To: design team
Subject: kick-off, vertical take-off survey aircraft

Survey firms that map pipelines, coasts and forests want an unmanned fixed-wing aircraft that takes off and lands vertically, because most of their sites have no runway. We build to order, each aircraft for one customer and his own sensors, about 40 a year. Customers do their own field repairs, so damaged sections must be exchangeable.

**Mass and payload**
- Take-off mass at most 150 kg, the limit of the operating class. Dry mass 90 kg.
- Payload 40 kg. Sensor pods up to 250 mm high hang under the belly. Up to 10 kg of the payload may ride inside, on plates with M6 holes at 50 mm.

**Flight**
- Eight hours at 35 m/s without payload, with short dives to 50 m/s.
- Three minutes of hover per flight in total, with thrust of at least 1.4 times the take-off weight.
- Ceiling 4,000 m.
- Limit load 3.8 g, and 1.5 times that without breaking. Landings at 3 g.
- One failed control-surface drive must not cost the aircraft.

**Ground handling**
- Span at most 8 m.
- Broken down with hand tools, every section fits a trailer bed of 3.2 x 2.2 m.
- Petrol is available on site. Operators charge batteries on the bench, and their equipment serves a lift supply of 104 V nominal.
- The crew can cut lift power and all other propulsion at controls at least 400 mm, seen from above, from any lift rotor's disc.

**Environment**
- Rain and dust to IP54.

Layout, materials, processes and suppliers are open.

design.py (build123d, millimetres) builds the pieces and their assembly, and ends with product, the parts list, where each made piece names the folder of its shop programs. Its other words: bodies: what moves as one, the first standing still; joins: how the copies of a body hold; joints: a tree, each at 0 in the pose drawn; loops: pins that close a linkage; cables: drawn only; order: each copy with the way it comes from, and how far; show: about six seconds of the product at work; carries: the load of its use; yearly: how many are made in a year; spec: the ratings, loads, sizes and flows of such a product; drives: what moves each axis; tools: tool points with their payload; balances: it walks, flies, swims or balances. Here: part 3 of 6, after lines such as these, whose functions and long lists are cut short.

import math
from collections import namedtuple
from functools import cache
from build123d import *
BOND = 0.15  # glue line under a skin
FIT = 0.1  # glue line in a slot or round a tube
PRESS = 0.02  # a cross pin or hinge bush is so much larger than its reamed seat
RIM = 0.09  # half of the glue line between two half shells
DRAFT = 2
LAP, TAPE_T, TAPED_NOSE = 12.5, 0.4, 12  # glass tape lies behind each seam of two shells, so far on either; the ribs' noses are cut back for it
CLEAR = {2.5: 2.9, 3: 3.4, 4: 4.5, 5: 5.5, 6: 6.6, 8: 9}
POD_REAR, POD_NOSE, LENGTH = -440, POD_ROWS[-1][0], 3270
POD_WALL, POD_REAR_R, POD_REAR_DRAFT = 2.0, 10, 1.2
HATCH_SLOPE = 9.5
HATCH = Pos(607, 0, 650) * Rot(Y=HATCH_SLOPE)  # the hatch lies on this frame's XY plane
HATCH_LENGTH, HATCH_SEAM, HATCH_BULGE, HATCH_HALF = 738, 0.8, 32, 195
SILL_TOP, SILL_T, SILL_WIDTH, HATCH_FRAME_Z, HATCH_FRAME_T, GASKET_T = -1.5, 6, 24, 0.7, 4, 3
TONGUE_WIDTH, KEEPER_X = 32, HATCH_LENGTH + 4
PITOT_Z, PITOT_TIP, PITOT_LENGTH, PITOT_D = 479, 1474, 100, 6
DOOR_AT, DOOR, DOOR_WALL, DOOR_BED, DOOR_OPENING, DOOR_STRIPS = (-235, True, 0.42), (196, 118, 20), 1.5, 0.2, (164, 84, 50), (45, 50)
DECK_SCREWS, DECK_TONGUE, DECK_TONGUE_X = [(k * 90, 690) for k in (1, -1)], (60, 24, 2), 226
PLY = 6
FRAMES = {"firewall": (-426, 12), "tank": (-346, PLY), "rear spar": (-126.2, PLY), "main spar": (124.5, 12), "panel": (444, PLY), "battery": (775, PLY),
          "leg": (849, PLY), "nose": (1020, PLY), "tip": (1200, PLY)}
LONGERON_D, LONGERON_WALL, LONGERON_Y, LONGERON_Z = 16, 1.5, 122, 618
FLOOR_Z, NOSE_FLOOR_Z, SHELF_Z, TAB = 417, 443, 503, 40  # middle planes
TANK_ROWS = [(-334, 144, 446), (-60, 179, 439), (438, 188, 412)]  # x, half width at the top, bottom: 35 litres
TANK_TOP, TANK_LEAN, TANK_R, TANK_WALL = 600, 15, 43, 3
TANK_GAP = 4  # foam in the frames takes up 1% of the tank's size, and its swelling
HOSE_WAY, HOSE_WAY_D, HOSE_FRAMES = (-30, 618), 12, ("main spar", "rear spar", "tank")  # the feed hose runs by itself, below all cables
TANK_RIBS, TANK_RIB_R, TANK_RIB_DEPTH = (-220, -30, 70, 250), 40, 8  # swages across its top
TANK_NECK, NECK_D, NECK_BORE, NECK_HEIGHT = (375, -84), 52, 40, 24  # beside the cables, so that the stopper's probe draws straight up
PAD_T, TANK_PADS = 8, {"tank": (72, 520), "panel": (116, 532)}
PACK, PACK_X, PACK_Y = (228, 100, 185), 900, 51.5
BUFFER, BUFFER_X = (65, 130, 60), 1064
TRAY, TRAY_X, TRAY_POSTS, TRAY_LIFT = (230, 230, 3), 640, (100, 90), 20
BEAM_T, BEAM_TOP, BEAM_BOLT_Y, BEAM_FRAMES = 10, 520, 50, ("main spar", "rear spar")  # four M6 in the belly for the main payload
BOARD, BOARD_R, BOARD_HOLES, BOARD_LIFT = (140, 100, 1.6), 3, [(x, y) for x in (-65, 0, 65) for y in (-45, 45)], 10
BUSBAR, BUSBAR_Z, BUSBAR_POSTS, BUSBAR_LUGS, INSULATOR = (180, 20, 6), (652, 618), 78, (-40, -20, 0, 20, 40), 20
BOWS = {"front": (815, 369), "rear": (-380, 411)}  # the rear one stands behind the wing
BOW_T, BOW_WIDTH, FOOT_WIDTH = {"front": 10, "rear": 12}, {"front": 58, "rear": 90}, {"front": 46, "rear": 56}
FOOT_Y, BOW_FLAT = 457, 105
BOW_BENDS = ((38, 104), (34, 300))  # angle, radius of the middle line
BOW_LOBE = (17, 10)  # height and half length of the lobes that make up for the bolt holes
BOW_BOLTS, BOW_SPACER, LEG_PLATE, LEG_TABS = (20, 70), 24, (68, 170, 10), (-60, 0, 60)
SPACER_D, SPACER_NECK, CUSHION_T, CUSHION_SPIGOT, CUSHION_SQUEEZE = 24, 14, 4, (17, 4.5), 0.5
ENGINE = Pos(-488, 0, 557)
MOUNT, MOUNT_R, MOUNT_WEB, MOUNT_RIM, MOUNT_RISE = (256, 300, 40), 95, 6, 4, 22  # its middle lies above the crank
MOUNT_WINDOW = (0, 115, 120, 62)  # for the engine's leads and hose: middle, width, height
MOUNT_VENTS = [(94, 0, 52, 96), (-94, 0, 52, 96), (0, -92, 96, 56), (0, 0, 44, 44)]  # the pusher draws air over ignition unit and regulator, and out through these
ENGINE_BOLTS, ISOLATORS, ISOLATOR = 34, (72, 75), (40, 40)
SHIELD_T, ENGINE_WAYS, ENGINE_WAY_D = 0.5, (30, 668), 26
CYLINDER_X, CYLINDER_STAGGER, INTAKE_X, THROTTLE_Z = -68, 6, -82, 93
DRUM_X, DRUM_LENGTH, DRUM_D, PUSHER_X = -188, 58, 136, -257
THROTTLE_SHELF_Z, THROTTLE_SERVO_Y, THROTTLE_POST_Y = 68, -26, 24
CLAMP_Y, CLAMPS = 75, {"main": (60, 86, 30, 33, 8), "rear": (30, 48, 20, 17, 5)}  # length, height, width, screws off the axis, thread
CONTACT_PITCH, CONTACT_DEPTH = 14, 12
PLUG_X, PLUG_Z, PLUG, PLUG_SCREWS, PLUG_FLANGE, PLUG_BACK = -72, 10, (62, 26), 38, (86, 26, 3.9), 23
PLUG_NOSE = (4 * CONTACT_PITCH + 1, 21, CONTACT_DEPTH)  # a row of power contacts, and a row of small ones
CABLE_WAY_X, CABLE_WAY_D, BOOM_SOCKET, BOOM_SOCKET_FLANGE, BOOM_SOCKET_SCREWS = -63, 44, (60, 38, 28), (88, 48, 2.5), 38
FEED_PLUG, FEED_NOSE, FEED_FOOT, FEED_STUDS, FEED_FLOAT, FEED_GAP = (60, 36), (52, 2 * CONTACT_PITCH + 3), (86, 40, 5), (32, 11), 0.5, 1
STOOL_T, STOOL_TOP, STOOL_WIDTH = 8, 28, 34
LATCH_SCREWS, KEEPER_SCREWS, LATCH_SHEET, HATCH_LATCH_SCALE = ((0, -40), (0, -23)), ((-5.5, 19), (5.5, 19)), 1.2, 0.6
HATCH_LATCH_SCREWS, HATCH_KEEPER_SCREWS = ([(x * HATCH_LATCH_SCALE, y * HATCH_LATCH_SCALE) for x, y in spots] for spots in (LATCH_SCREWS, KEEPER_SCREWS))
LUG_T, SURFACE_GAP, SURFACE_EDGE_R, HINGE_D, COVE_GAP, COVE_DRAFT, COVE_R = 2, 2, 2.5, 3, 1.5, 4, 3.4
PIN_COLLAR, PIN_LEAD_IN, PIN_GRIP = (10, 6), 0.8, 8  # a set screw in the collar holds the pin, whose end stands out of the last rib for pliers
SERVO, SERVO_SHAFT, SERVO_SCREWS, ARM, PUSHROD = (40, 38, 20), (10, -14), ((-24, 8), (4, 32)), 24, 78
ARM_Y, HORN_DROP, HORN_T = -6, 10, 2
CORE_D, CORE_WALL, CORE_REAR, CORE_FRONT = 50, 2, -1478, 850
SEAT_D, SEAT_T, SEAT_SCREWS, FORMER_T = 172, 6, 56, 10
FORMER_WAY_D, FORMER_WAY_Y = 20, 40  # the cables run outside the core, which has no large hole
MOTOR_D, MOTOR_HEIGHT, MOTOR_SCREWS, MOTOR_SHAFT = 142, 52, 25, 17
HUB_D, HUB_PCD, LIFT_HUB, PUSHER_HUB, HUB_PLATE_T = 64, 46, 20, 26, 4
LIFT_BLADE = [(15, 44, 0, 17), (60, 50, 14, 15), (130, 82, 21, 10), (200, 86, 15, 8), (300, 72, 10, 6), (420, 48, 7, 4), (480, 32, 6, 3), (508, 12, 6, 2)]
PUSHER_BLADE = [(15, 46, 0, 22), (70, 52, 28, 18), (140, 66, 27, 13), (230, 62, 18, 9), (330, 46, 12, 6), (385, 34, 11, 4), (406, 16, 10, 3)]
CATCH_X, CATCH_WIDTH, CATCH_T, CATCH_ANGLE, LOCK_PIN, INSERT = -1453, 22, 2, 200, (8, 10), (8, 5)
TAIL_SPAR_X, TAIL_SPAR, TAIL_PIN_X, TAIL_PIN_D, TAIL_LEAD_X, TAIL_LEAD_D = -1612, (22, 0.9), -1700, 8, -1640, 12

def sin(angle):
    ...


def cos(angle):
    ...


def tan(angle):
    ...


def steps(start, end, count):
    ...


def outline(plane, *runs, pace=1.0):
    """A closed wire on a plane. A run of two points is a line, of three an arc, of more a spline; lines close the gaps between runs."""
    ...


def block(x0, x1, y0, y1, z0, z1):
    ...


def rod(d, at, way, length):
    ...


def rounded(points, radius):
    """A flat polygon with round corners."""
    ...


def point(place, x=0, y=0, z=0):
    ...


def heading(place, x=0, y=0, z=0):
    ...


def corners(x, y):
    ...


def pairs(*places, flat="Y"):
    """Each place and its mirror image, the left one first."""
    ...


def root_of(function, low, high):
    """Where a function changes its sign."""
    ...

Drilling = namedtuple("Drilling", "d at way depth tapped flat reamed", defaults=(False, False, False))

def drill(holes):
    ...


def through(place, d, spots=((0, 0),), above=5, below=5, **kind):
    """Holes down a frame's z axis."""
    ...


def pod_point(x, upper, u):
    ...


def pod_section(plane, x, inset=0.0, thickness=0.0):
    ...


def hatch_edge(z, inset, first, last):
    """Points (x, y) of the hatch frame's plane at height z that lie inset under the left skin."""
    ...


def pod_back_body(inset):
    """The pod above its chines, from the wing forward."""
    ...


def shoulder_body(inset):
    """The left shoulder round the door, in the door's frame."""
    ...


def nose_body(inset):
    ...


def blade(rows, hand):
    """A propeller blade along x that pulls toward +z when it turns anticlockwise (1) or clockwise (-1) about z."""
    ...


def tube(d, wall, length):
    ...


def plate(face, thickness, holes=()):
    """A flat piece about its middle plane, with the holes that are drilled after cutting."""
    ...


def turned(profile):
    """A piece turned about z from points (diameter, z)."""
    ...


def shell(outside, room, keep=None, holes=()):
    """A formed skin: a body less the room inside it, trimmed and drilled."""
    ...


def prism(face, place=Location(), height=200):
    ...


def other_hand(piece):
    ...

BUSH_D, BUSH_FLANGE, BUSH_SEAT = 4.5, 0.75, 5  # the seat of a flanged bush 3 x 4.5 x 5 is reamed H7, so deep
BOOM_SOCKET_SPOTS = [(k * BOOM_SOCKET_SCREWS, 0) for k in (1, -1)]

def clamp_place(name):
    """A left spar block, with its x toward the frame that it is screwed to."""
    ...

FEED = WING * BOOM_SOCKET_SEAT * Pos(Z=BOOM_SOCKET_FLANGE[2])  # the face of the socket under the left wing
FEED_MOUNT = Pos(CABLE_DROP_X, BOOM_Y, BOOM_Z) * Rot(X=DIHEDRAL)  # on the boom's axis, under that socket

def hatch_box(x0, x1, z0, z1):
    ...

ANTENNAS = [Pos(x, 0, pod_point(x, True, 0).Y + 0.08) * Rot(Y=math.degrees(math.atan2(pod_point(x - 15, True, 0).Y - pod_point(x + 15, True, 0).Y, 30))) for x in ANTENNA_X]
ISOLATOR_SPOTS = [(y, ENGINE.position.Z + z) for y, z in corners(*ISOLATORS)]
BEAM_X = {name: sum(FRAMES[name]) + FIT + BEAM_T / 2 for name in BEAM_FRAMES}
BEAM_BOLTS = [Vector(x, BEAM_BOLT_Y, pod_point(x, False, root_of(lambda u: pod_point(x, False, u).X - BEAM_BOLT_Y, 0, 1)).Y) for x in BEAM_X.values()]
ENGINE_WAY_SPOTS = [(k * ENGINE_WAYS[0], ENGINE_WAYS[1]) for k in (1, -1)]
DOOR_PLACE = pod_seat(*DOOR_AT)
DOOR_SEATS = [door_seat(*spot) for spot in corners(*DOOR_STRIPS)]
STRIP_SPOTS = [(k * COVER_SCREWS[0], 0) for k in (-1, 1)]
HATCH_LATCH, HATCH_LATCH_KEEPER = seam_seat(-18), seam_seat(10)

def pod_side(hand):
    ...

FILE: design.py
DOOR_HOLES = [h for seat in DOOR_SEATS for h in through(DOOR_PLACE.inverse() * seat, CLEAR[3], STRIP_SPOTS)]


def make_service_door():
    """It laps over its opening, on sealant that doesn't set."""
    return shell(shoulder_body(-DOOR_BED - DOOR_WALL), shoulder_body(-DOOR_BED), prism(rounded(corners(DOOR[0] / 2, DOOR[1] / 2), DOOR[2]), height=30), DOOR_HOLES)


def make_right_pod_side():
    return other_hand(pod_side(-1))


def deck_end(y):
    """Where the deck's scarf has run out to 0.5 thick."""
    def over(x):
        at = point(HATCH, x, y, 2 * RIM + 0.5)
        return pod_point(at.X, True, root_of(lambda u: pod_point(at.X, True, u).X - y - 0.01, 0, 1)).Y - at.Z

    return root_of(over, -450, -200)


def seam_plan(forward):
    """The hatch (forward) or the deck behind it, seen square to the hatch's plane."""
    shift = HATCH_SEAM / 2 if forward else -HATCH_SEAM / 2
    arc = [(shift + x, y) for x, y in ((8, -HATCH_HALF), (-HATCH_BULGE, 0), (8, HATCH_HALF))]
    if forward:
        return Face(outline(Plane.XY, arc, [(HATCH_LENGTH, HATCH_HALF)], [(HATCH_LENGTH, -HATCH_HALF)]))
    rear = [(deck_end(abs(y)), y) for y in steps(90, -90, 6)]
    return Face(outline(Plane.XY, arc, [(rear[0][0], HATCH_HALF)], rear, [(rear[0][0], -HATCH_HALF)]))


DECK_HOLES = through(HATCH.inverse() * ANTENNAS[1], 11)
HATCH_HOLES = [h for seat in pairs(HATCH_LATCH_KEEPER, flat="X") for h in through(HATCH.inverse() * seat, CLEAR[2.5], HATCH_KEEPER_SCREWS, below=7)]


def pod_back(inset):
    """In the hatch's frame."""
    return HATCH.inverse() * pod_back_body(inset)


def make_deck():
    """The cover of the fuel bay, bedded in sealant that doesn't set: with two screws undone from the hatch, it slides forward and lifts off."""
    return shell(pod_back(0), pod_back(POD_WALL), prism(seam_plan(False)) & block(-700, 50, -300, 300, 2 * RIM, 300), DECK_HOLES)


DECK_TONGUE_PLACE = Pos(DECK_TONGUE_X, 0, pod_point(DECK_TONGUE_X + DECK_TONGUE[0] / 2, True, 0).Y - POD_WALL - DECK_TONGUE[1] / 2 * tan(DRAFT) - BOND - DECK_TONGUE[2] / 2)


def make_deck_tongue():
    with BuildSketch() as face:
        RectangleRounded(*DECK_TONGUE[:2], 8)
    return plate(face.sketch, DECK_TONGUE[2])


def make_hatch():
    return shell(pod_back(0), pod_back(POD_WALL), prism(seam_plan(True)) & block(-100, 900, -300, 300, HATCH_FRAME_Z, 300), HATCH_HOLES)


NOSE_HOLES = [Drilling(10.5, (POD_NOSE + 1, 0, PITOT_Z), (-1, 0, 0), 12, flat=True)]


def make_nose_cone():
    return shell(nose_body(0), nose_body(POD_WALL), hatch_box(HATCH_LENGTH + HATCH_SEAM + 2 * RIM, 900, -300, 300), NOSE_HOLES)


PITOT_SLEEVE_PROFILE = [(6.1, -16), (9.6, -16), (10.4, -15.6), (10.4, 0), (14, 0), (14, 1), (8, 13), (6.1, 13)]


def make_pitot_sleeve():
    return turned(PITOT_SLEEVE_PROFILE)


def hatch_ring(z, inset, first, last):
    """The outline that lies inset under the skin at height z over the hatch's plane."""
    left = hatch_edge(z, inset, first, last)
    return Face(outline(Plane.XY, left, [Vector(p.X, -p.Y) for p in left[::-1]]))


def hatch_opening(inset, first, last):
    left = hatch_edge(0, POD_WALL, first, last)[::4]
    return rounded([(p.X, p.Y - inset) for p in left] + [(p.X, inset - p.Y) for p in left[::-1]], 12)


HATCH_KEEPER, KEEPER_FOOT = (TONGUE_WIDTH + 16, 14, 4), (TONGUE_WIDTH + 44, 8)


def make_hatch_sill():
    with BuildSketch() as face:
        add(hatch_ring(SILL_TOP, POD_WALL + 0.15, -60, HATCH_LENGTH + 14))
        add(hatch_opening(SILL_WIDTH + 4, 28, HATCH_LENGTH - 26), mode=Mode.SUBTRACT)
        with Locations((KEEPER_X, 0)):
            Rectangle(HATCH_KEEPER[2] + 2 * BOND, HATCH_KEEPER[0] + 2 * BOND, mode=Mode.SUBTRACT)
    return plate(face.sketch, SILL_T)


def make_hatch_gasket():
    with BuildSketch() as face:
        add(hatch_opening(14, 14, HATCH_LENGTH - 12))
        add(hatch_opening(SILL_WIDTH + 2, 26, HATCH_LENGTH - 24), mode=Mode.SUBTRACT)
    return plate(face.sketch, GASKET_T)


def make_hatch_frame():
    """Its tongue passes under the keeper in the nose."""
    with BuildSketch() as face:
        add(hatch_ring(HATCH_FRAME_Z + HATCH_FRAME_T, POD_WALL + 0.15, 8, HATCH_LENGTH - 3))
        with Locations((HATCH_LENGTH, 0)):
            RectangleRounded(14, TONGUE_WIDTH, 3)
        add(hatch_opening(SILL_WIDTH + 6, 30, HATCH_LENGTH - 28), mode=Mode.SUBTRACT)
        with Locations([(0, k * HATCH_HALF) for k in (1, -1)]):
            RectangleRounded(40, 54, 3, mode=Mode.SUBTRACT)  # room for the keepers' plates
    return plate(face.sketch, HATCH_FRAME_T)


def make_tongue_keeper():
    """It stands up through a mortise in the sill, whose top is y = 0. The tongue's 240 N press its shoulders under the sill, at 2.1 MPa."""
    with BuildSketch() as face:
        with Locations((0, -SILL_T - FIT)):
            Rectangle(HATCH_KEEPER[0], HATCH_KEEPER[1] + SILL_T + FIT, align=(Align.CENTER, Align.MIN))
            fillet(face.vertices().group_by(Axis.Y)[-1], 5)
            RectangleRounded(*KEEPER_FOOT, 2, align=(Align.CENTER, Align.MAX))
        Rectangle(TONGUE_WIDTH + 0.6, HATCH_FRAME_Z + HATCH_FRAME_T + 0.3 - SILL_TOP, align=(Align.CENTER, Align.MIN), mode=Mode.SUBTRACT)
    return plate(face.sketch, HATCH_KEEPER[2])


# ---- Tank

def tank_section(x, grow=0.0):
    """Corners (y, z) of the tank at x, before they are rounded."""
    a, b = TANK_ROWS[:2] if x < TANK_ROWS[1][0] else TANK_ROWS[1:]
    half, bottom = (p + (q - p) * (x - a[0]) / (b[0] - a[0]) for p, q in zip(a[1:], b[1:]))
    top, bottom, half = TANK_TOP + grow, bottom - grow, half + grow * (1 / cos(TANK_LEAN) + tan(TANK_LEAN))
    low = half - (top - bottom) * tan(TANK_LEAN)
    return [(half, top), (-half, top), (-low, bottom), (low, bottom)]


def tank_body(inset=0.0):
    xs = TANK_ROWS[0][0] + inset, TANK_ROWS[1][0], TANK_ROWS[2][0] - inset
    rings = [[Vector(x, y, z) for y, z in tank_section(x, -inset)] for x in xs]
    sides = [[a[k], a[k - 1], b[k - 1], b[k]] for a, b in zip(rings, rings[1:]) for k in range(4)]
    with BuildPart() as body:
        add(Solid(Shell([Face(Wire.make_polygon(p)) for p in sides + [rings[0], rings[-1]]])).fix())
        fillet(body.edges().filter_by(lambda e: abs(e.center().X - xs[1]) < 1), 300 - inset)
        fillet(body.edges().filter_by(lambda e: e.length > 0 and not (abs(e.center().X - xs[1]) < 40 and abs(e.tangent_at(0.5).X) < 0.5)), TANK_R - inset)
        add([rod(2 * (TANK_RIB_R + inset), (x, -250, TANK_TOP + TANK_RIB_R - TANK_RIB_DEPTH), (0, 1, 0), 500) for x in TANK_RIBS], mode=Mode.SUBTRACT)
        with Locations((*TANK_NECK, TANK_TOP - 10)):
            Cylinder(NECK_D / 2 - inset, NECK_HEIGHT + 10 - inset, align=(Align.CENTER, Align.CENTER, Align.MIN))
    return body.part


TANK_HOLES = [Drilling(NECK_BORE, (*TANK_NECK, TANK_TOP + NECK_HEIGHT), (0, 0, -1), 8, flat=True)]


def make_tank():
    return shell(tank_body(), tank_body(TANK_WALL), holes=TANK_HOLES)


LINED_FRAMES = {name: (FRAMES[name][0], FRAMES[name][1] + FIT + BEAM_T) for name in BEAM_FRAMES}  # rear face and length of frame and beam together
LINER_T = {"main spar": 20, "rear spar": 15}


def tank_window(name, grow=TANK_GAP):
    """The tank's section in the middle of a spar frame and its beam."""
    return rounded(tank_section(LINED_FRAMES[name][0] + LINED_FRAMES[name][1] / 2, grow), TANK_R + grow)


def tank_liner(name):
    with BuildSketch() as face:
        add(tank_window(name, TANK_GAP - FIT))
        add(tank_window(name, -1), mode=Mode.SUBTRACT)
    return plate(face.sketch, LINER_T[name])


def make_front_tank_liner():
    return tank_liner("main spar")


def make_rear_tank_liner():
    return tank_liner("rear spar")


def make_tank_pad():
    with BuildSketch() as face:
        RectangleRounded(30, 90, 6)
    return plate(face.sketch, PAD_T)


# ---- Frames: their own x is the aircraft's y, their own y its z

def frame_x(name, face=0.5):
    return FRAMES[name][0] + face * FRAMES[name][1]


def frame_place(name, face=0.5):
    return Location(Plane.YZ.offset(frame_x(name, face)))


def leg_plate_z(end):
    return BOWS[end][1] + BOW_SPACER + LEG_PLATE[2] / 2


def sill_z(x):
    """Height of the sill's underside."""
    return HATCH.position.Z - (x - HATCH.position.X) * tan(HATCH_SLOPE) + (SILL_TOP - SILL_T) / cos(HATCH_SLOPE)


# Units that two M4 screws hold: frame or shelf, place on it, screw spots. Those of the firewall stand on posts behind the pod, clear of the engine's mount
Unit = namedtuple("Unit", "base at screws")
UNITS = {"Contactor": Unit("panel", (-112, 548), ((-34, 0), (34, 0))), "Main fuse": Unit("panel", (-28, 548), ((0, -39), (0, 39))),
         "Servo regulator": Unit("panel", (85, 456), ((-38, 0), (38, 0))), "Radio": Unit("panel", (-75, 466), ((-33, 0), (33, 0))),
         "Airspeed sensor": Unit("tip", (0, 470), ((-14, 0), (14, 0))), "Ignition unit": Unit("firewall", (-88, 557), ((0, -30), (0, 30))),
         "Generator regulator": Unit("firewall", (0, 469), ((-30, 0), (30, 0))), "Fuel pump": Unit("tank", (40, 636), ((-28, 0), (28, 0))),
         "Starter relay": Unit("panel", (-135, 650), ((-22, 0), (22, 0))), "Starter fuse": Unit("shelf", (1150, -70), ((-30, 0), (30, 0)))}
UNIT_BASES = ("panel", "tip", "tank", "shelf", "firewall")
UNIT_FOOT, UNIT_NUT_D, UNIT_POST = 4.6, 5.5, (8, 16, 14)  # the post: across flats, length, stud
SHIELD_X = FRAMES["firewall"][0] - FIT - SHIELD_T
BOARD_AT = (95, 548)
CABLE_SLOT, CABLE_SLOT_Z, CABLE_SEAL_T = (116, 26), 689, 4
LEVELS = (CABLE_SLOT_Z - 5, CABLE_SLOT_Z + 5)  # the two layers of cables over the wing's joiner
# Each cable's own hole in the seal between the fuel bay and the electrics: diameter, y, z
SEAL_WAYS = {**{(y, pole): (7, y, z) for y in BUSBAR_LUGS if y for pole, z in enumerate(LEVELS)}, "left servos": (6, 49, CABLE_SLOT_Z), "right servos": (6, -49, CABLE_SLOT_Z),
             "starter plus": (6, 0, LEVELS[0]), "starter minus": (6, -30, CABLE_SLOT_Z), "regulator": (3, 30, CABLE_SLOT_Z),
             "throttle": (4, 0, LEVELS[1] + 1), "generator": (5, 10.5, LEVELS[0]), "ignition": (4, 10.5, LEVELS[1]),
             "pump": (3, -10.5, LEVELS[0]), "antenna": (3, -10.5, LEVELS[1]), "level": (3, -30, CABLE_SLOT_Z - 9)}


def seat_on(base, a, b):
    """A place on a base, with z away from it."""
    if base == "firewall":
        return Pos(SHIELD_X - UNIT_POST[1], a, b) * Location(Plane.YZ) * Rot(X=180)
    return Pos(a, b, SHELF_Z + PLY / 2) if base == "shelf" else frame_place(base, 1) * Pos(a, b)


def unit_place(name):
    return seat_on(UNITS[name].base, *UNITS[name].at)


def unit_spots(base):
    return [(unit.at[0] + y, unit.at[1] + z) for unit in UNITS.values() if unit.base == base for y, z in unit.screws]


def clamp_spots(name):
    return [((p := point(place, 0, k * CLAMPS[name][3])).Y, p.Z) for place in pairs(clamp_place(name), flat="Z") for k in (1, -1)]


BOARD_SPOTS = [(BOARD_AT[0] + y, BOARD_AT[1] + z) for y, z in BOARD_HOLES]
INSULATOR_SPOTS = [(k * BUSBAR_POSTS, z) for z in BUSBAR_Z for k in (1, -1)]
LEG_SLOTS = {end: [(y, leg_plate_z(end), LEG_PLATE[2]) for y in LEG_TABS] for end in BOWS}
FRAME_SLOTS = {"firewall": LEG_SLOTS["rear"], "tank": LEG_SLOTS["rear"], "panel": [(0, FLOOR_Z, PLY)],
               "battery": LEG_SLOTS["front"] + [(0, FLOOR_Z, PLY), (60, FLOOR_Z, PLY), (-60, FLOOR_Z, PLY)],
               "leg": LEG_SLOTS["front"], "nose": [(60, FLOOR_Z, PLY), (-60, FLOOR_Z, PLY), (0, NOSE_FLOOR_Z, PLY), (0, SHELF_Z, PLY)],
               "tip": [(0, NOSE_FLOOR_Z, PLY), (0, SHELF_Z, PLY)]}


def taped_section(x, thickness):
    """The outline of a plate across the pod, with a rebate for the tape of the keel, and behind the deck for that of the spine."""
    with BuildSketch() as face:
        add(Face(pod_section(Plane.XY, x, POD_WALL + BOND, thickness)))
        Rectangle(2 * LAP + 1, 800 if x < DECK_TONGUE_X else 600, align=(Align.CENTER, Align.MIN), mode=Mode.SUBTRACT)
        add(Face(pod_section(Plane.XY, x, POD_WALL + BOND + TAPE_T + FIT, thickness)))
    return face.sketch


def frame_face(name):
    """A frame's outline, with its slots for tabs and its holes for longerons and feed hose."""
    x, thickness = frame_x(name), FRAMES[name][1]
    with BuildSketch() as face:
        add(taped_section(x, thickness))
        if x < FRAMES["battery"][0]:
            with Locations([(k * LONGERON_Y, LONGERON_Z) for k in (1, -1)]):
                Circle(LONGERON_D / 2 + FIT, mode=Mode.SUBTRACT)
        else:
            with Locations((0, FLOOR_Z - PLY / 2 - FIT if name == "leg" else sill_z(frame_x(name, 1)) - 0.05)):
                Rectangle(500, 400, align=(Align.CENTER, Align.MIN), mode=Mode.SUBTRACT)
        if name in HOSE_FRAMES:
            with Locations(HOSE_WAY):
                Circle(HOSE_WAY_D / 2, mode=Mode.SUBTRACT)
        for y, z, height in FRAME_SLOTS.get(name, ()):
            with Locations((y, z)):
                Rectangle(TAB + 2 * FIT, height + 2 * FIT, mode=Mode.SUBTRACT)
    return face.sketch


def frame_holes(name):
    """The screw holes, which are drilled."""
    holes = [(UNIT_NUT_D, spot) for spot in unit_spots(name)]
    holes += {"main spar": [(CLEAR[8], s) for s in clamp_spots("main")], "rear spar": [(CLEAR[5], s) for s in clamp_spots("rear")],
              "panel": [(CLEAR[3], s) for s in BOARD_SPOTS] + [(CLEAR[5], s) for s in INSULATOR_SPOTS] + [(UNIT_NUT_D, s) for s in DECK_SCREWS],
              "firewall": [(11, s) for s in ISOLATOR_SPOTS]}.get(name, [])
    half = FRAMES[name][1] / 2
    return [h for d, spot in holes for h in through(Location(), d, [spot], half, half)]


def frame(name, *windows):
    with BuildSketch() as face:
        add(frame_face(name))
        if windows:
            add(list(windows), mode=Mode.SUBTRACT)
    return plate(face.sketch, FRAMES[name][1], frame_holes(name))


def slot(y, z, width, height):
    return rounded([(y + a, z + b) for a, b in corners(width / 2, height / 2)], min(width, height) / 2 - 1 if min(width, height) < 45 else 16)


def make_firewall():
    return frame("firewall", *(Pos(spot) * Circle(ENGINE_WAY_D / 2) for spot in ENGINE_WAY_SPOTS))

def make_heat_shield():
    with BuildSketch() as face:
        add(Face(pod_section(Plane.XY, FRAMES["firewall"][0], 8)))
        for d, spots in ((11, ISOLATOR_SPOTS), (ENGINE_WAY_D, ENGINE_WAY_SPOTS), (CLEAR[4], unit_spots("firewall"))):
            with Locations(spots):
                Circle(d / 2, mode=Mode.SUBTRACT)
    return plate(face.sketch, SHIELD_T)


def make_tank_frame():
    return frame("tank", slot(0, 530, 110, 120), slot(0, 681, 110, 36))


def make_rear_spar_frame():
    return frame("rear spar", tank_window("rear spar"), slot(0, 682, 100, 40))


def make_main_spar_frame():
    return frame("main spar", tank_window("main spar"), slot(0, CABLE_SLOT_Z, *CABLE_SLOT), *(slot(k * 150, 645, 36, 36) for k in (1, -1)))


def make_panel_frame():
    """The vapour bulkhead between fuel and electrics: it is sealed with epoxy, and its screws with sealant."""
    return frame("panel", slot(0, CABLE_SLOT_Z, *CABLE_SLOT))


def make_cable_seal():
    with BuildSketch() as face:
        add(slot(0, CABLE_SLOT_Z, CABLE_SLOT[0] - 2 * FIT, CABLE_SLOT[1] - 2 * FIT))
        for d, y, z in SEAL_WAYS.values():
            with Locations((y, z)):
                Circle(d / 2, mode=Mode.SUBTRACT)
    return plate(face.sketch, CABLE_SEAL_T)


DECK_FORMER_X = frame_x("panel", 1) + PLY / 2
DECK_FORMER_HOLES = through(Location(), CLEAR[4], DECK_SCREWS, PLY / 2, PLY / 2)


def make_deck_former():
    """An arch under the deck, which is screwed to the front of the panel frame."""
    with BuildSketch() as face:
        add(Face(pod_section(Plane.XY, DECK_FORMER_X, POD_WALL + BOND, PLY)))
        with Locations((0, HATCH.position.Z + (HATCH.position.X - frame_x("panel", 1)) * tan(HATCH_SLOPE) + 1)):
            Rectangle(500, 400, align=(Align.CENTER, Align.MAX), mode=Mode.SUBTRACT)
        add(slot(0, CABLE_SLOT_Z - CABLE_SLOT[1] / 2, CABLE_SLOT[0] + 8, 2 * CABLE_SLOT[1]), mode=Mode.SUBTRACT)
    return plate(face.sketch, PLY, DECK_FORMER_HOLES)


def make_battery_frame():
    return frame("battery", rounded([(165, 700), (-165, 700), (-160, 560), (-125, 470), (125, 470), (160, 560)], 20))


def make_leg_frame():
    return frame("leg")


def make_nose_frame():
    return frame("nose", rounded([(132, 700), (-132, 700), (-128, 522), (128, 522)], 20), slot(0, 474, 110, 28))


def make_tip_frame():
    return frame("tip", rounded([(90, 700), (-90, 700), (-90, 520), (90, 520)], 14), *(slot(k * 52, 474, 24, 24) for k in (1, -1)))


def beam_holes(name):
    return [Drilling(6, (k * BEAM_BOLT_Y, BEAM_BOLTS[BEAM_FRAMES.index(name)].Z + POD_WALL - 0.5, 0), (0, 1, 0), 13, True) for k in (1, -1)]


def payload_beam(name):
    """A cradle under the tank, on the front of a spar frame."""
    with BuildSketch() as face:
        add(taped_section(BEAM_X[name], BEAM_T))
        add(tank_window(name), mode=Mode.SUBTRACT)
        with Locations((0, BEAM_TOP)):
            Rectangle(500, 400, align=(Align.CENTER, Align.MIN), mode=Mode.SUBTRACT)
    return plate(face.sketch, BEAM_T, beam_holes(name))


def make_front_payload_beam():
    return payload_beam("main spar")


def make_rear_payload_beam():
    return payload_beam("rear spar")


LONGERON_LENGTH = frame_x("panel", 1) - FRAMES["firewall"][0]


def make_longeron():
    return tube(LONGERON_D, LONGERON_WALL, LONGERON_LENGTH)


def floor_face(rear, front, width, rear_tabs=(0,), front_tabs=(0,)):
    """A panel between two frames, in the aircraft's x and y, with tabs into both."""
    x0, x1 = frame_x(rear, 1) + FIT, frame_x(front, 0) - FIT
    with BuildSketch() as face:
        with Locations(((x0 + x1) / 2, 0)):
            Rectangle(x1 - x0, width)
        with Locations([(x0, y) for y in rear_tabs] + [(x1, y) for y in front_tabs]):
            Rectangle(2 * PLY, TAB)
    return face.sketch


TRAY_SPOTS = [(TRAY_X + x, y) for x, y in corners(*TRAY_POSTS)]
AUTOPILOT_X = 1152


def make_payload_floor():
    with BuildSketch() as face:
        add(floor_face("panel", "battery", 270))
        with Locations(TRAY_SPOTS):
            Circle(CLEAR[6] / 2, mode=Mode.SUBTRACT)
        add(slot(TRAY_X - 10, 0, 150, 120), mode=Mode.SUBTRACT)
    return plate(face.sketch, PLY)


PACK_BED = 2 * PACK_Y + PACK[1]


def make_battery_floor():
    return plate(floor_face("battery", "nose", PACK_BED, (60, -60), (60, -60)), PLY)


def make_nose_floor():
    return plate(floor_face("nose", "tip", BUFFER[1]), PLY)


SHELF_HOLES = through(Location(), UNIT_NUT_D, unit_spots("shelf"), PLY / 2, PLY / 2)


def make_avionics_shelf():
    with BuildSketch() as face:
        add(floor_face("nose", "tip", 180))
        with Locations((BUFFER_X + 4, 0)):
            RectangleRounded(BUFFER[0] + 12, BUFFER[1] + 16, 4, mode=Mode.SUBTRACT)
    return plate(face.sketch, PLY, SHELF_HOLES)


def make_payload_tray():
    """For up to 10 kg of the payload, such as its recorder; with a grid of M6 holes at 50 mm."""
    with BuildSketch() as face:
        RectangleRounded(*TRAY[:2], 12)
        with Locations(corners(*TRAY_POSTS)):
            Circle(CLEAR[6] / 2, mode=Mode.SUBTRACT)
        with GridLocations(50, 50, 4, 4):
            Circle(CLEAR[6] / 2, mode=Mode.SUBTRACT)
        with GridLocations(50, 50, 3, 3):
            Circle(19, mode=Mode.SUBTRACT)
    return plate(face.sketch, TRAY[2])


BUSBAR_HOLES = through(Location(), 6, [(y, 0) for y in BUSBAR_LUGS], BUSBAR[2] / 2, BUSBAR[2] / 2, tapped=True)


def make_busbar():
    with BuildSketch() as face:
        RectangleRounded(*BUSBAR[:2], 3)
        with Locations([(k * BUSBAR_POSTS, 0) for k in (1, -1)]):
            Circle(CLEAR[5] / 2, mode=Mode.SUBTRACT)
    return plate(face.sketch, BUSBAR[2], BUSBAR_HOLES)


def make_power_board():
    with BuildPart() as board:
        with BuildSketch():
            RectangleRounded(*BOARD[:2], BOARD_R)
            with Locations(BOARD_HOLES):
                Circle(1.6, mode=Mode.SUBTRACT)
        extrude(amount=BOARD[2])
    return board.part


# ---- Legs

LEG_PLATE_HOLES = through(Location(), 8, corners(*BOW_BOLTS), LEG_PLATE[2] / 2, LEG_PLATE[2] / 2, tapped=True)


def make_leg_plate():
    with BuildSketch() as face:
        RectangleRounded(LEG_PLATE[0] - 2 * FIT, LEG_PLATE[1], 2)
        with Locations([(0, y) for y in LEG_TABS]):
            Rectangle(LEG_PLATE[0] + 2 * PLY, TAB)
        RectangleRounded(40, 100, 10, mode=Mode.SUBTRACT)
    return plate(face.sketch, LEG_PLATE[2], LEG_PLATE_HOLES)


def leg_spacer_profile(end):
    """z = 0 is the top of the bow."""
    foot, edge = -BOW_T[end] - CUSHION_T, 0.4
    return [(CLEAR[8], foot), (SPACER_NECK - 2 * edge, foot), (SPACER_NECK, foot + edge), (SPACER_NECK, CUSHION_T), (SPACER_D, CUSHION_T), (SPACER_D, BOW_SPACER - edge),
            (SPACER_D - 2 * edge, BOW_SPACER), (CLEAR[8], BOW_SPACER)]


def make_front_leg_spacer():
    return turned(leg_spacer_profile("front"))


def make_rear_leg_spacer():
    return turned(leg_spacer_profile("rear"))


def bow_runs(end):
    """Lengths of the two straight runs of a leg that bring its foot to the floor."""
    (a, r1), (b, r2) = BOW_BENDS
    wide = FOOT_Y - BOW_FLAT - r1 * sin(a) - r2 * (sin(a + b) - sin(a))
    high = BOWS[end][1] - BOW_T[end] / 2 * (1 + cos(a + b)) - r1 * (1 - cos(a)) - r2 * (cos(a) - cos(a + b))
    return (wide * sin(a + b) - high * cos(a + b)) / sin(b), (high * cos(a) - wide * sin(a)) / sin(b)


def bow_width(end, drop):
    return BOW_WIDTH[end] + (FOOT_WIDTH[end] - BOW_WIDTH[end]) * drop / (BOWS[end][1] - FOOT_WIDTH[end] * 0.6)


def bow_holes(end):
    return through(Location(), CUSHION_SPIGOT[0], corners(*BOW_BOLTS), 0, BOW_T[end])


AXLE_D = 10


def bow_lobe(end):
    """Corners (x, y) of the wider part round one pair of bolts."""
    (height, half), y, edge = BOW_LOBE, BOW_BOLTS[1], BOW_WIDTH[end] / 2
    side = [(edge, 2 * y - BOW_FLAT), (edge + height, y - half), (edge + height, y + half), (edge, BOW_FLAT)]
    return side + [(-a, b) for a, b in side[::-1]]


def bow(end):
    """z = 0 is the top of the bow."""
    (a, r1), (b, r2) = BOW_BENDS
    first, second = bow_runs(end)
    height, thick, width, toe = BOWS[end][1], BOW_T[end], BOW_WIDTH[end], FOOT_WIDTH[end]
    with BuildPart() as leg:
        with BuildLine(Plane.YZ) as path:
            flat = Line((0, -thick / 2), (BOW_FLAT, -thick / 2))
            knee = JernArc(flat @ 1, flat % 1, r1, -a)
            thigh = Line(knee @ 1, knee @ 1 + (knee % 1) * first)
            calf = JernArc(thigh @ 1, thigh % 1, r2, -b)
            shin = Line(calf @ 1, calf @ 1 + (calf % 1) * second)
        with BuildSketch(Plane.XZ):
            Rectangle(width + 2, thick, align=(Align.CENTER, Align.MAX))
        sweep(path=path.line)
        with BuildSketch(Plane.XZ):
            Polygon(*[(k * bow_width(end, drop) / 2, -drop - thick / 2) for k, drop in ((1, -10), (-1, -10), (-1, height), (1, height))], align=None)
        extrude(amount=-FOOT_Y - 20, mode=Mode.INTERSECT)
        foot = path.line.vertices().sort_by(Axis.Y)[-1]
        with BuildSketch(Plane(foot, x_dir=(1, 0, 0), z_dir=(0, sin(a + b), cos(a + b)))):
            with Locations((0, -toe / 2)):
                Rectangle(width, toe, align=(Align.CENTER, Align.MIN))
                Circle(toe / 2, mode=Mode.SUBTRACT)
                Circle(AXLE_D / 2)
        extrude(amount=thick, both=True, mode=Mode.SUBTRACT)
        with BuildSketch():
            Polygon(*bow_lobe(end), align=None)
        extrude(amount=-thick)
        mirror(about=Plane.XZ)
        drill(bow_holes(end))
    return leg.part


def make_front_bow():
    return bow("front")


def make_rear_bow():
    return bow("rear")


# ---- Engine mount: its own z runs forward from the engine's back plate, its y upward

MOUNT_PLACE = ENGINE * Location(Plane.YZ)
BOSS_D, BOSS_TOP = 30, FRAMES["firewall"][0] - FIT - SHIELD_T - ISOLATOR[1] - ENGINE.position.X


def mount_outline(inset=0):
    return rounded([(y, z + MOUNT_RISE) for y, z in corners(MOUNT[0] / 2 - inset, MOUNT[1] / 2 - inset)], MOUNT_R - inset)


def mount_windows():
    return [slot(*window) for window in (MOUNT_WINDOW, *MOUNT_VENTS)]


MOUNT_HOLES = through(Location(), CLEAR[8], corners(ENGINE_BOLTS, ENGINE_BOLTS), MOUNT_WEB, 0) + through(Location(), CLEAR[8], corners(*ISOLATORS), BOSS_TOP, 0)


def make_engine_mount():
    with BuildPart() as mount:
        extrude(mount_outline(), MOUNT[2], dir=(0, 0, 1))
        extrude(Pos(Z=MOUNT_WEB) * mount_outline(MOUNT_RIM), MOUNT[2], dir=(0, 0, 1), mode=Mode.SUBTRACT)
        with Locations(corners(*ISOLATORS)):
            Cylinder(BOSS_D / 2, BOSS_TOP, align=(Align.CENTER, Align.CENTER, Align.MIN))
        extrude(mount_windows(), MOUNT_WEB, dir=(0, 0, 1), mode=Mode.SUBTRACT)
        drill(MOUNT_HOLES)
    return mount.part


THROTTLE_SERVO_X = INTAKE_X - math.sqrt(PUSHROD ** 2 - (THROTTLE_Z - THROTTLE_SHELF_Z - SERVO[2] / 2) ** 2)
THROTTLE_SERVO = Pos(THROTTLE_SERVO_X, THROTTLE_SERVO_Y, THROTTLE_SHELF_Z + SERVO[2] / 2) * Rot(Y=180)
THROTTLE_POSTS = [(THROTTLE_SERVO_X + 10 + k * 14, THROTTLE_POST_Y) for k in (1, -1)]
THROTTLE_SERVO_SPOTS = [((p := point(THROTTLE_SERVO, x, y)).X, p.Y) for x, y in SERVO_SCREWS]
SHELF_T = 2


def make_throttle_shelf():
    with BuildSketch() as face:
        with Locations((THROTTLE_SERVO_X + 10, THROTTLE_SERVO_Y + 1)):
            RectangleRounded(42, 56, 4, align=(Align.CENTER, Align.MIN))
        with Locations(THROTTLE_POSTS + THROTTLE_SERVO_SPOTS):
            Circle(CLEAR[3] / 2, mode=Mode.SUBTRACT)
    return plate(face.sketch, SHELF_T)


def hub_spots():
    return [(HUB_PCD / 2 * cos(a), HUB_PCD / 2 * sin(a)) for a in range(0, 360, 60)]


def make_hub_plate():
    with BuildSketch() as face:
        Circle(HUB_D / 2)
        Circle(MOTOR_SHAFT / 2, mode=Mode.SUBTRACT)
        with Locations(hub_spots()):
            Circle(CLEAR[6] / 2, mode=Mode.SUBTRACT)
    return plate(face.sketch, HUB_PLATE_T)


# ================================================================ Bought units

UP = (Align.CENTER, Align.CENTER, Align.MIN)
DOWN = (Align.CENTER, Align.CENTER, Align.MAX)


def sockets(place, d, spots, depth):
    """Tapped holes that go up a frame's z axis."""
    return [Drilling(d, point(place, x, y), heading(place, z=1), depth, True) for x, y in spots]


# ---- Lift motor: z = 0 is its foot

MOTOR_FOOT_HOLES = sockets(Location(), 6, corners(MOTOR_SCREWS, MOTOR_SCREWS), 13)
MOTOR_HUB_HOLES = sockets(Pos(Z=MOTOR_HEIGHT + 2) * Rot(X=180), 6, hub_spots(), 12)
MOTOR_SLOTS, MOTOR_POLES, MOTOR_BEARING_Z = 24, 28, (3, 30)


def make_motor_stator():
    with BuildPart() as stator:
        Cylinder(62, 5, align=UP)
        Cylinder(22, 40, align=UP)
        with Locations(corners(MOTOR_SCREWS, MOTOR_SCREWS)):
            Cylinder(6.5, 15, align=UP)
        with BuildSketch(Plane.XY.offset(13)):
            Circle(46)
            Circle(41, mode=Mode.SUBTRACT)
            with PolarLocations(31, 4):
                Rectangle(22, 6)
            with PolarLocations(54, MOTOR_SLOTS):
                Rectangle(18, 6)
        extrude(amount=24)
        Cylinder(17.5, 40, align=UP, mode=Mode.SUBTRACT)
        drill(MOTOR_FOOT_HOLES)
    return stator.part


def make_motor_winding():
    with BuildPart() as winding:
        with BuildSketch(Plane.XY.offset(9)):
            with PolarLocations(54, MOTOR_SLOTS):
                Rectangle(14, 11.6)
        extrude(amount=32)
        with BuildSketch(Plane.XY.offset(7)):
            Circle(58)
            Circle(50, mode=Mode.SUBTRACT)
        extrude(amount=2)
        with BuildSketch(Plane.XY.offset(13)):
            with PolarLocations(54, MOTOR_SLOTS):
                Rectangle(18, 6)
        extrude(amount=24, mode=Mode.SUBTRACT)
    return winding.part


def make_motor_bearing():
    return tube(35, 9, 10)


def make_motor_bell():
    with BuildPart() as bell:
        with BuildSketch(Plane.XZ):
            Polygon((0, 1), (MOTOR_SHAFT / 2 - 0.02, 1), (MOTOR_SHAFT / 2 - 0.02, 41), (HUB_D / 2, 41), (HUB_D / 2, 46), (67, 44), (67, 6), (MOTOR_D / 2, 6), (MOTOR_D / 2, 44),
                    (MOTOR_D / 2 - 5, 49), (HUB_D / 2, MOTOR_HEIGHT), (HUB_D / 2, MOTOR_HEIGHT + 2), (MOTOR_SHAFT / 2, MOTOR_HEIGHT + 2), (MOTOR_SHAFT / 2, MOTOR_HEIGHT + 14),
                    (0, MOTOR_HEIGHT + 14), align=None)
        revolve(axis=Axis.Z)
        with PolarLocations(65.8, MOTOR_POLES), Locations((0, 0, 12)):
            Box(3.6, 11, 23, align=UP)
        with PolarLocations(MOTOR_D / 2, 12), Locations((0, 0, 39.5)):
            Box(14, 27, 4.5, mode=Mode.SUBTRACT)
        with BuildSketch(Plane.XY.offset(42)):
            with PolarLocations(50, 6, start_angle=30):
                RectangleRounded(22, 34, 8)
        extrude(amount=12, mode=Mode.SUBTRACT)
        drill(MOTOR_HUB_HOLES)
    return bell.part


def propeller(one, hub):
    """z = 0 is the face that lies on the motor's hub."""
    one = Pos(Z=hub / 2) * one
    with BuildPart() as prop:
        Cylinder(HUB_D / 2, hub, align=UP)
        add([one, Rot(Z=180) * one])
        drill(through(Location(), CLEAR[6], hub_spots(), hub, 0) + through(Location(), MOTOR_SHAFT + 0.1, above=hub, below=0))
    return prop.part


def make_anticlockwise_rotor():
    return propeller(blade(LIFT_BLADE, 1), LIFT_HUB)


def make_clockwise_rotor():
    return propeller(blade(LIFT_BLADE, -1), LIFT_HUB)


def make_pusher():
    """It turns anticlockwise seen from behind, and thrusts toward its hub's face."""
    return propeller(Rot(X=180) * blade(PUSHER_BLADE, -1), PUSHER_HUB)


# ---- Engine

ENGINE_HOLES = (sockets(Location(Plane.YZ) * Rot(X=180), 8, corners(ENGINE_BOLTS, ENGINE_BOLTS), 16)
                + sockets(Pos(Z=THROTTLE_SHELF_Z - SHELF_T) * Rot(Y=180), 3, [(-x, y) for x, y in THROTTLE_POSTS], 8))
PUSHER_PLACE = Pos(PUSHER_X) * Rot(Y=-90)  # z runs aft
CRANK_HOLES = sockets(PUSHER_PLACE * Rot(X=180), 6, hub_spots(), 13)
CASE_R, CASE_TOP = 50, 70


def make_engine_case():
    with BuildPart() as case:
        with BuildSketch(Plane.XY):
            Polygon((0, 0), (0, 60), (-18, 60), (-18, CASE_R), (-122, CASE_R), (-165, 32), (DRUM_X - 2, 32), (DRUM_X - 2, 58), (DRUM_X - 36, 58), (DRUM_X - 36, 10), (-20, 10),
                    (-20, 0), align=None)
        revolve(axis=Axis.X)
        with Locations((CYLINDER_X, 0, 0)):
            Box(92, 2 * CASE_R + 8, 80)
        with Locations((INTAKE_X, 0, 30)):
            Box(62, 62, CASE_TOP - 30, align=UP)
        with Locations([(x, y, 15) for x, y in THROTTLE_POSTS]):
            Cylinder(5, THROTTLE_SHELF_Z - SHELF_T - 15, align=UP)
        add(rod(20, (-20, 0, 0), (-1, 0, 0), 220), mode=Mode.SUBTRACT)
        drill(ENGINE_HOLES)
    return case.part


CYLINDER_FINS, CYLINDER_HEIGHT, HEAD_BOLTS = 9, 112, ((21, 0), (-21, 0), (0, 36), (0, -36))


def make_engine_cylinder():
    """z runs out from the crankcase, y downward to the exhaust port."""
    with BuildPart() as cylinder:
        Cylinder(36, CYLINDER_HEIGHT - 14, align=UP)
        with BuildSketch([Plane.XY.offset(18 + 9 * k) for k in range(CYLINDER_FINS)]):
            RectangleRounded(100, 96, 26)
        extrude(amount=3)
        with Locations([(x, 0, CYLINDER_HEIGHT - 20) for x in (-36, -26, -16, 16, 26, 36)]):
            Box(3, 72, 20, align=UP)
        with Locations([(x, y, CYLINDER_HEIGHT - 19) for x, y in HEAD_BOLTS]):
            Cylinder(8, 20, align=UP, mode=Mode.SUBTRACT)
            add(screw("ISO4762", 8, 2))
        with Locations((0, 0, CYLINDER_HEIGHT - 16)):
            Cylinder(11, 34, align=UP)
        with Locations((0, 36, 45)):
            Box(40, 32, 26)
    return cylinder.part


def make_engine_silencer():
    """In its cylinder's frame."""
    with BuildPart() as can:
        with Locations(Pos(0, 104, 62) * Rot(Y=90)):
            Cylinder(28, 120)
        fillet(can.edges().filter_by(GeomType.CIRCLE), 10)
        add([rod(24, (0, 52, 45), (0, 1, 0), 40), rod(18, (0, 110, 62), (0, 1, 0), 26)])
    return can.part


INTAKE_BORE, INTAKE_TOP, FUEL_COUPLING = 36, 232, (12, 42, 106)  # the feed hose's dry-break coupling: diameter, reach, height


def make_engine_intake():
    with BuildPart() as intake:
        with BuildSketch(Plane.XZ):
            Polygon((INTAKE_BORE / 2, CASE_TOP), (27, CASE_TOP), (27, 76), (23, 76), (23, 116), (20, 120), (20, INTAKE_TOP - 6), (22, INTAKE_TOP), (INTAKE_BORE / 2, INTAKE_TOP), align=None)
        revolve(axis=Axis.Z)
        add(rod(14, (0, -28.5, THROTTLE_Z), (0, 1, 0), 8))
        add(rod(FUEL_COUPLING[0], (0, FUEL_COUPLING[1], FUEL_COUPLING[2]), (0, -1, 0), FUEL_COUPLING[1] - INTAKE_BORE / 2 - 2))
        add(rod(6.1, (0, -30, THROTTLE_Z), (0, 1, 0), 60), mode=Mode.SUBTRACT)
    return intake.part


def lever(shaft_d, reach):
    """An arm along x with its shaft along y: the output of a servo, or a throttle."""
    with BuildPart() as arm:
        with BuildSketch(Plane.XZ.offset(-ARM_Y - 3)):
            Circle(7)
            with Locations((ARM, 0)):
                Circle(4)
            Polygon((0, 6.9), (0, -6.9), (ARM, -3.9), (ARM, 3.9), align=None)
        extrude(amount=3)
        add(rod(shaft_d, (0, ARM_Y + 3, 0), (0, 1, 0), reach))
        drill(ARM_HOLES)
    return arm.part


ARM_HOLES = [Drilling(3, (ARM, ARM_Y, 0), (0, 1, 0), 3, True)]


def make_engine_throttle():
    with BuildPart() as throttle:
        add(lever(6, 52))
        with Locations(Pos(Y=-THROTTLE_SERVO_Y) * Rot(Y=45)):
            Cylinder(INTAKE_BORE / 2 - 0.6, 1.2)
    return throttle.part


def make_engine_crank():
    """The crankshaft, with the drum of the generator and the propeller's hub."""
    back = DRUM_X - DRUM_LENGTH
    with BuildPart() as crank:
        with BuildSketch(Plane.XY):
            Polygon((-22, 0), (-22, 9.95), (DRUM_X - 40, 9.95), (DRUM_X - 40, 60), (DRUM_X, 60), (DRUM_X, DRUM_D / 2 - 2), (DRUM_X - 14, DRUM_D / 2 - 2), (DRUM_X - 14, DRUM_D / 2),
                    (back + 12, DRUM_D / 2), (back, DRUM_D / 2 - 14), (back, HUB_D / 2 + 2), (PUSHER_X, HUB_D / 2 + 2), (PUSHER_X, MOTOR_SHAFT / 2), (PUSHER_X - 18, MOTOR_SHAFT / 2),
                    (PUSHER_X - 18, 0), align=None)
        revolve(axis=Axis.X)
        drill(CRANK_HOLES)
    return crank.part


ISOLATOR_STUD = 12


def make_isolator():
    """Its stud points to -z, its tapped end to +z."""
    return turned([(0, -ISOLATOR_STUD), (8, -ISOLATOR_STUD), (8, 0), (ISOLATOR[0], 0), (ISOLATOR[0], 3), (ISOLATOR[0] - 6, 8), (ISOLATOR[0] - 6, ISOLATOR[1] - 8),
                   (ISOLATOR[0], ISOLATOR[1] - 3), (ISOLATOR[0], ISOLATOR[1]), (8, ISOLATOR[1]), (8, ISOLATOR[1] - 11), (0, ISOLATOR[1] - 11)])


TEE_NUTS = {8: (11, 11, 22, 1.6), 4: (UNIT_NUT_D, 5.5, 15, 1)}  # barrel and its length, flange and its thickness


def tee_nut(d):
    """Without the prongs that bite into the plywood"""
    barrel, length, flange, thickness = TEE_NUTS[d]
    return turned([(d, -length), (barrel, -length), (barrel, 0), (flange, 0), (flange, thickness), (d, thickness)])


# ---- Servos and links

SERVO_HOLES = [Drilling(3, (x, y, k * SERVO[2] / 2), (0, 0, -k), 7, True) for k in (1, -1) for x, y in SERVO_SCREWS]
SERVO_PLUG, SERVO_PLUG_AT = (3, 8, 6), Pos(SERVO[0] / 2 - SERVO_SHAFT[0], 23)


def make_servo_case():
    """The origin is on the shaft, at the face of the gearbox."""
    with BuildPart() as case:
        with Locations((-SERVO_SHAFT[0], SERVO[1] / 2, 0)):
            Box(*SERVO)
        fillet(case.edges().filter_by(Axis.Y), 2)
        with Locations(SERVO_PLUG_AT):
            Box(*SERVO_PLUG, align=(Align.MIN, Align.CENTER, Align.CENTER))
        add(rod(14, (0, 0, 0), (0, -1, 0), 2))
        add(rod(8.1, (0, -2, 0), (0, 1, 0), 9), mode=Mode.SUBTRACT)
        drill(SERVO_HOLES)
    return case.part


def make_servo_output():
    return lever(8, 9)


def make_pushrod():
    with BuildPart() as link:
        add(rod(3, (3, 0, 0), (1, 0, 0), PUSHROD - 6))
        add([rod(4.8, (x, 0, 0), (1, 0, 0), 14) for x in (3, PUSHROD - 17)])
        with Locations((0, 0), (PUSHROD, 0)):
            Cylinder(4, 5)
            Cylinder(2.04, 5, mode=Mode.SUBTRACT)
    return link.part


STUD_THREADS = {"Arm stud": 3, "Horn stud": 7, "Plug stud": 4}


def link_stud(name):
    return turned([(0, -STUD_THREADS[name]), (3, -STUD_THREADS[name]), (3, 0), (4, 0), (4, 5.4), (6, 5.4), (6, 7), (0, 7)])


def make_hinge_bush():
    """Its flange lies on z = 0, its body below."""
    bore, body = HINGE_D + 0.06, BUSH_D + PRESS
    return turned([(bore, -3.95), (bore + 0.6, -4.25), (BUSH_D - 0.4, -4.25), (body, -3.85), (body, 0), (7.5, 0), (7.5, BUSH_FLANGE), (bore + 0.6, BUSH_FLANGE), (bore, 0.45)])


PIN_COLLAR_HOLES, COLLAR_SCREW = sockets(Pos(Z=-PIN_COLLAR[0] / 2), 3, [(0, 0)], PIN_COLLAR[0] / 2), 4


def make_pin_collar():
    with BuildPart() as collar:
        with BuildSketch(Plane.XZ):
            Circle(PIN_COLLAR[0] / 2)
            Circle((HINGE_D + FIT) / 2, mode=Mode.SUBTRACT)
        extrude(amount=PIN_COLLAR[1] / 2, both=True)
        drill(PIN_COLLAR_HOLES)
    return collar.part


# ---- Latches: the origin is on the joint, y points to the keeper

LATCH_LOOP = (0, 12.6, 4.6)  # the spring wire, as it lies under the hook; it is 0.3 shorter when free, and pulls the joint shut


def draw_latch(size, hook, d):
    with BuildPart() as latch:
        with BuildSketch():
            with Locations((0, -30)):
                RectangleRounded(18, 38, 2)
        extrude(amount=LATCH_SHEET / size)
        with BuildSketch(Plane.YZ):
            Polygon((-58, 9.5), (-58, 10.7), (-50, 9.2), (-31, 10.2), (-27, 8.4), (-11, 8.4), (-5, 3.5), (-8, 1), (-46, 1), (-50, 8), align=None)
        extrude(amount=11, both=True)
        with Locations((0, -30, LATCH_SHEET / size)):
            Box(19.6, 37, 5 - LATCH_SHEET / size, align=UP, mode=Mode.SUBTRACT)
        with BuildSketch(Plane.YZ):  # the safety catch
            Polygon((-49, 0.5), (-48, 0.5), (-48, 11), (-52, 10.4), (-52, 9.2), (-49, 8.8), align=None)
        extrude(amount=2.5, both=True)
        with BuildLine() as loop:
            FilletPolyline((0, -33, 6.5), (13, -33, 6.5), (13, hook.Y, hook.Z), (-13, hook.Y, hook.Z), (-13, -33, 6.5), (-1, -33, 6.5), radius=3)
        with BuildSketch(Plane.YZ):
            with Locations((-33, 6.5)):
                Circle(1.5)
        sweep(path=loop.line)
        drill(through(Location(), CLEAR[d] / size, LATCH_SCREWS, 3, 1) + through(Pos(Z=4), (HEADS["ISO7380"][d][0] + 0.6) / size, LATCH_SCREWS, 8, 0))
    return scale(latch.part, size, about=(0, 0, 0))


def latch_keeper(size, d):
    with BuildPart() as keeper:
        with BuildSketch():
            with Locations((0, 14)):
                RectangleRounded(20, 20, 2)
        extrude(amount=LATCH_SHEET / size)
        with BuildSketch(Plane.YZ):
            Polygon((9.1, 0), (11.1, 0), (11.1, 6), (12.6, 7.5), (11.8, 8.6), (9.1, 7), align=None)
        extrude(amount=8, both=True)
        drill(through(Location(), CLEAR[d] / size, KEEPER_SCREWS, 3, 1))
    return scale(keeper.part, size, about=(0, 0, 0))


def make_wing_latch():
    return draw_latch(1, Vector(LATCH_LOOP), 3)


def make_wing_keeper():
    return latch_keeper(1, 3)


def make_hatch_latch():
    return draw_latch(HATCH_LATCH_SCALE, point(HATCH_LATCH.inverse() * HATCH_LATCH_KEEPER, *Vector(LATCH_LOOP) * HATCH_LATCH_SCALE) / HATCH_LATCH_SCALE, 2.5)


def make_hatch_latch_keeper():
    return latch_keeper(HATCH_LATCH_SCALE, 2.5)


# ---- Connectors

def wing_connector(male):
    """z = 0 lies on the plate that it is screwed to from outside; it mates toward +z."""
    front, (length, height, depth), play = PLUG_FLANGE[2], PLUG_NOSE, 0 if male else 0.4
    with BuildPart() as half:
        with BuildSketch():
            RectangleRounded(*PLUG, 4)
        extrude(amount=-PLUG_BACK)
        with BuildSketch():
            RectangleRounded(*PLUG_FLANGE[:2], 4)
        extrude(amount=front)
        with BuildSketch(Plane.XY.offset(front)):
            RectangleRounded(length + play, height + play, 3)
        extrude(amount=depth if male else -depth, mode=Mode.ADD if male else Mode.SUBTRACT)
        top = half.faces().sort_by(Axis.Z)[-1]
        chamfer((top.outer_wire() if male else top.inner_wires()[0]).edges(), 1)
        with Locations([(k * PLUG_SCREWS, 0, front) for k in (1, -1)]):
            CounterSinkHole(CLEAR[3] / 2, HEADS["ISO10642"][3][0] / 2, counter_sink_angle=90)
    return half.part


def make_wing_socket():
    return wing_connector(False)


def make_wing_plug():
    return wing_connector(True)


TAIL_THREAD, TAIL_PLUG_FLANGE, BOOM_PLUG_BACK, TAIL_PLUG_BACK = (16, 8), 4, 20, 30


def make_boom_socket():
    """z = 0 lies on the wing's lower skin, and z points out of it. Its leads enter at the side."""
    front = BOOM_SOCKET_FLANGE[2]
    with BuildPart() as socket:
        with BuildSketch():
            RectangleRounded(*BOOM_SOCKET_FLANGE[:2], 12)
        extrude(amount=front)
        with BuildSketch():
            SlotOverall(*BOOM_SOCKET[:2])
        extrude(amount=-BOOM_SOCKET[2])
        with BuildSketch(Plane.XY.offset(front)):
            SlotOverall(*(size + 2 * FEED_FLOAT for size in FEED_NOSE))
        extrude(amount=-CONTACT_DEPTH - FEED_GAP, mode=Mode.SUBTRACT)
        chamfer(socket.faces().sort_by(Axis.Z)[-1].inner_wires()[0].edges(), 1.5)
        with Locations([(x, y, front) for x, y in BOOM_SOCKET_SPOTS]):
            CounterSinkHole(CLEAR[3] / 2, HEADS["ISO10642"][3][0] / 2, counter_sink_angle=90)
    return socket.part


def make_boom_feed_plug():
    """z = 0 lies on its stools, where four shoulder screws leave it free to find the socket. Its leads leave fore and aft."""
    face = (FEED.position - FEED_MOUNT.position).length - STOOL_TOP
    with BuildPart() as plug:
        for size, height in ((FEED_FOOT[:2], FEED_FOOT[2]), (FEED_PLUG, face - FEED_GAP), (FEED_NOSE, face + CONTACT_DEPTH)):
            with BuildSketch():
                SlotOverall(*size)
            extrude(amount=height)
        chamfer(plug.edges().group_by(Axis.Z)[-1], 1.5)
        drill(through(Location(), 4 + 2 * FEED_FLOAT, corners(*FEED_STUDS), FEED_FOOT[2], 0))
    return plug.part


def make_boom_plug():
    """z = 0 lies on the end of the boom's core."""
    d, end = TAIL_THREAD[0], TAIL_PLUG_FLANGE + TAIL_THREAD[1]
    return turned([(0, -BOOM_PLUG_BACK), (14, -BOOM_PLUG_BACK), (22, -14), (22, 0), (CORE_D, 0), (CORE_D, TAIL_PLUG_FLANGE), (d, TAIL_PLUG_FLANGE), (d, end - 0.7), (d - 1.4, end), (0, end)])


def make_tail_plug():
    """It hangs on a slack lead, and is screwed on before the tail is pushed home."""
    d, length = TAIL_THREAD
    return turned([(d, 0), (22, 0), (22, 20), (12, TAIL_PLUG_BACK), (0, TAIL_PLUG_BACK), (0, length + 1), (d, length + 1)])


# Body and nose of each keyed plug: length, width, height
KEYED_PLUGS = {"Supply plug": ((38, 22, 14), (2 * CONTACT_PITCH + 6, 19, CONTACT_DEPTH)), "Motor plug": ((47, 22, 12), (3 * CONTACT_PITCH + 1, 19, CONTACT_DEPTH)),
               "Pack plug": ((52, 30, 34), (40, 18, 12)), "Buffer plug": ((44, 16, 14), (38, 11, 10)), "Generator plug": ((38, 16, 14), (34, 11, 10))}
PLUG_GRIP = 0.04  # each socket is so much tighter than its plug; their latches aren't drawn


def plug_nose(name, tight=0.0):
    """A trapezium below z = 0, which goes in one way only."""
    length, width, height = Vector(KEYED_PLUGS[name][1]) - (tight, tight, 0)
    corner_points = [(length / 2, width / 2), (-length / 2, width / 2), (2 - length / 2, -width / 2), (length / 2 - 2, -width / 2)]
    return Solid.extrude(rounded(corner_points, 3), (0, 0, -height))


def keyed_plug(name):
    length, width, height = KEYED_PLUGS[name][0]
    with BuildPart() as plug:
        with BuildSketch():
            RectangleRounded(length, width, 3)
        extrude(amount=height)
        add(plug_nose(name))
        chamfer(plug.edges().group_by(Axis.Z)[0], 0.6)
    return plug.part


def panel_fitting(head):
    """An M16 x 1 fitting for a panel at z = 0, with the outside given as points (diameter, z)."""
    return turned([(0, -30), (10, -30), (10, -16), (16, -16), (16, 0), *head, (0, head[-1][1])])


def wall_bush(d, bore, length):
    """A rubber bush for a hole of diameter d, with its collar on z = 0; sealant closes it round the cables."""
    squeeze = 0.15 * (d - bore)
    return turned([(bore, -length), (d - 1, -length), (d + squeeze, 1 - length), (d + squeeze, 0), (d + 4, 0), (d + 4, 1.5), (bore, 1.5)])


def make_firewall_bush():
    return wall_bush(ENGINE_WAY_D, 21, 36)


def make_mount_grommet():
    """In the mount's frame: a lip lies on each face of its web."""
    y, z, width, height = MOUNT_WINDOW
    with BuildPart() as grommet:
        for grow, start, length in ((5, -1.5, 1.5), (0.4, 0, MOUNT_WEB), (5, MOUNT_WEB, 1.5)):
            with BuildSketch(Plane.XY.offset(start)), Locations((y, z)):
                RectangleRounded(width + grow, height + grow, 16 + grow / 2)
                RectangleRounded(width - 3, height - 3, 14.5, mode=Mode.SUBTRACT)
            extrude(amount=length)
    return grommet.part


def make_tail_bush():
    return wall_bush(TAIL_LEAD_D, 9.5, 5)


def make_hose_bush():
    return wall_bush(HOSE_WAY_D, 8, PLY)


def make_former_bush():
    return wall_bush(FORMER_WAY_D, 17, FORMER_T)


def make_thread_insert():
    return tube(INSERT[0], (INSERT[0] - 5) / 2, INSERT[1])


def make_stop_button():
    return panel_fitting([(22, 0), (22, 4), (14, 4), (14, 9), (28, 10), (28, 14), (20, 17)])


def make_key_switch():
    return panel_fitting([(22, 0), (22, 3), (18, 6)])


def make_fuel_filler():
    return panel_fitting([(24, 0), (24, 2), (20, 4)])


def make_fuel_vent():
    return panel_fitting([(22, 0), (22, 2), (12, 4), (12, 7)])


def make_payload_socket():
    return panel_fitting([(22, 0), (22, 2), (19, 2), (19, 5)])
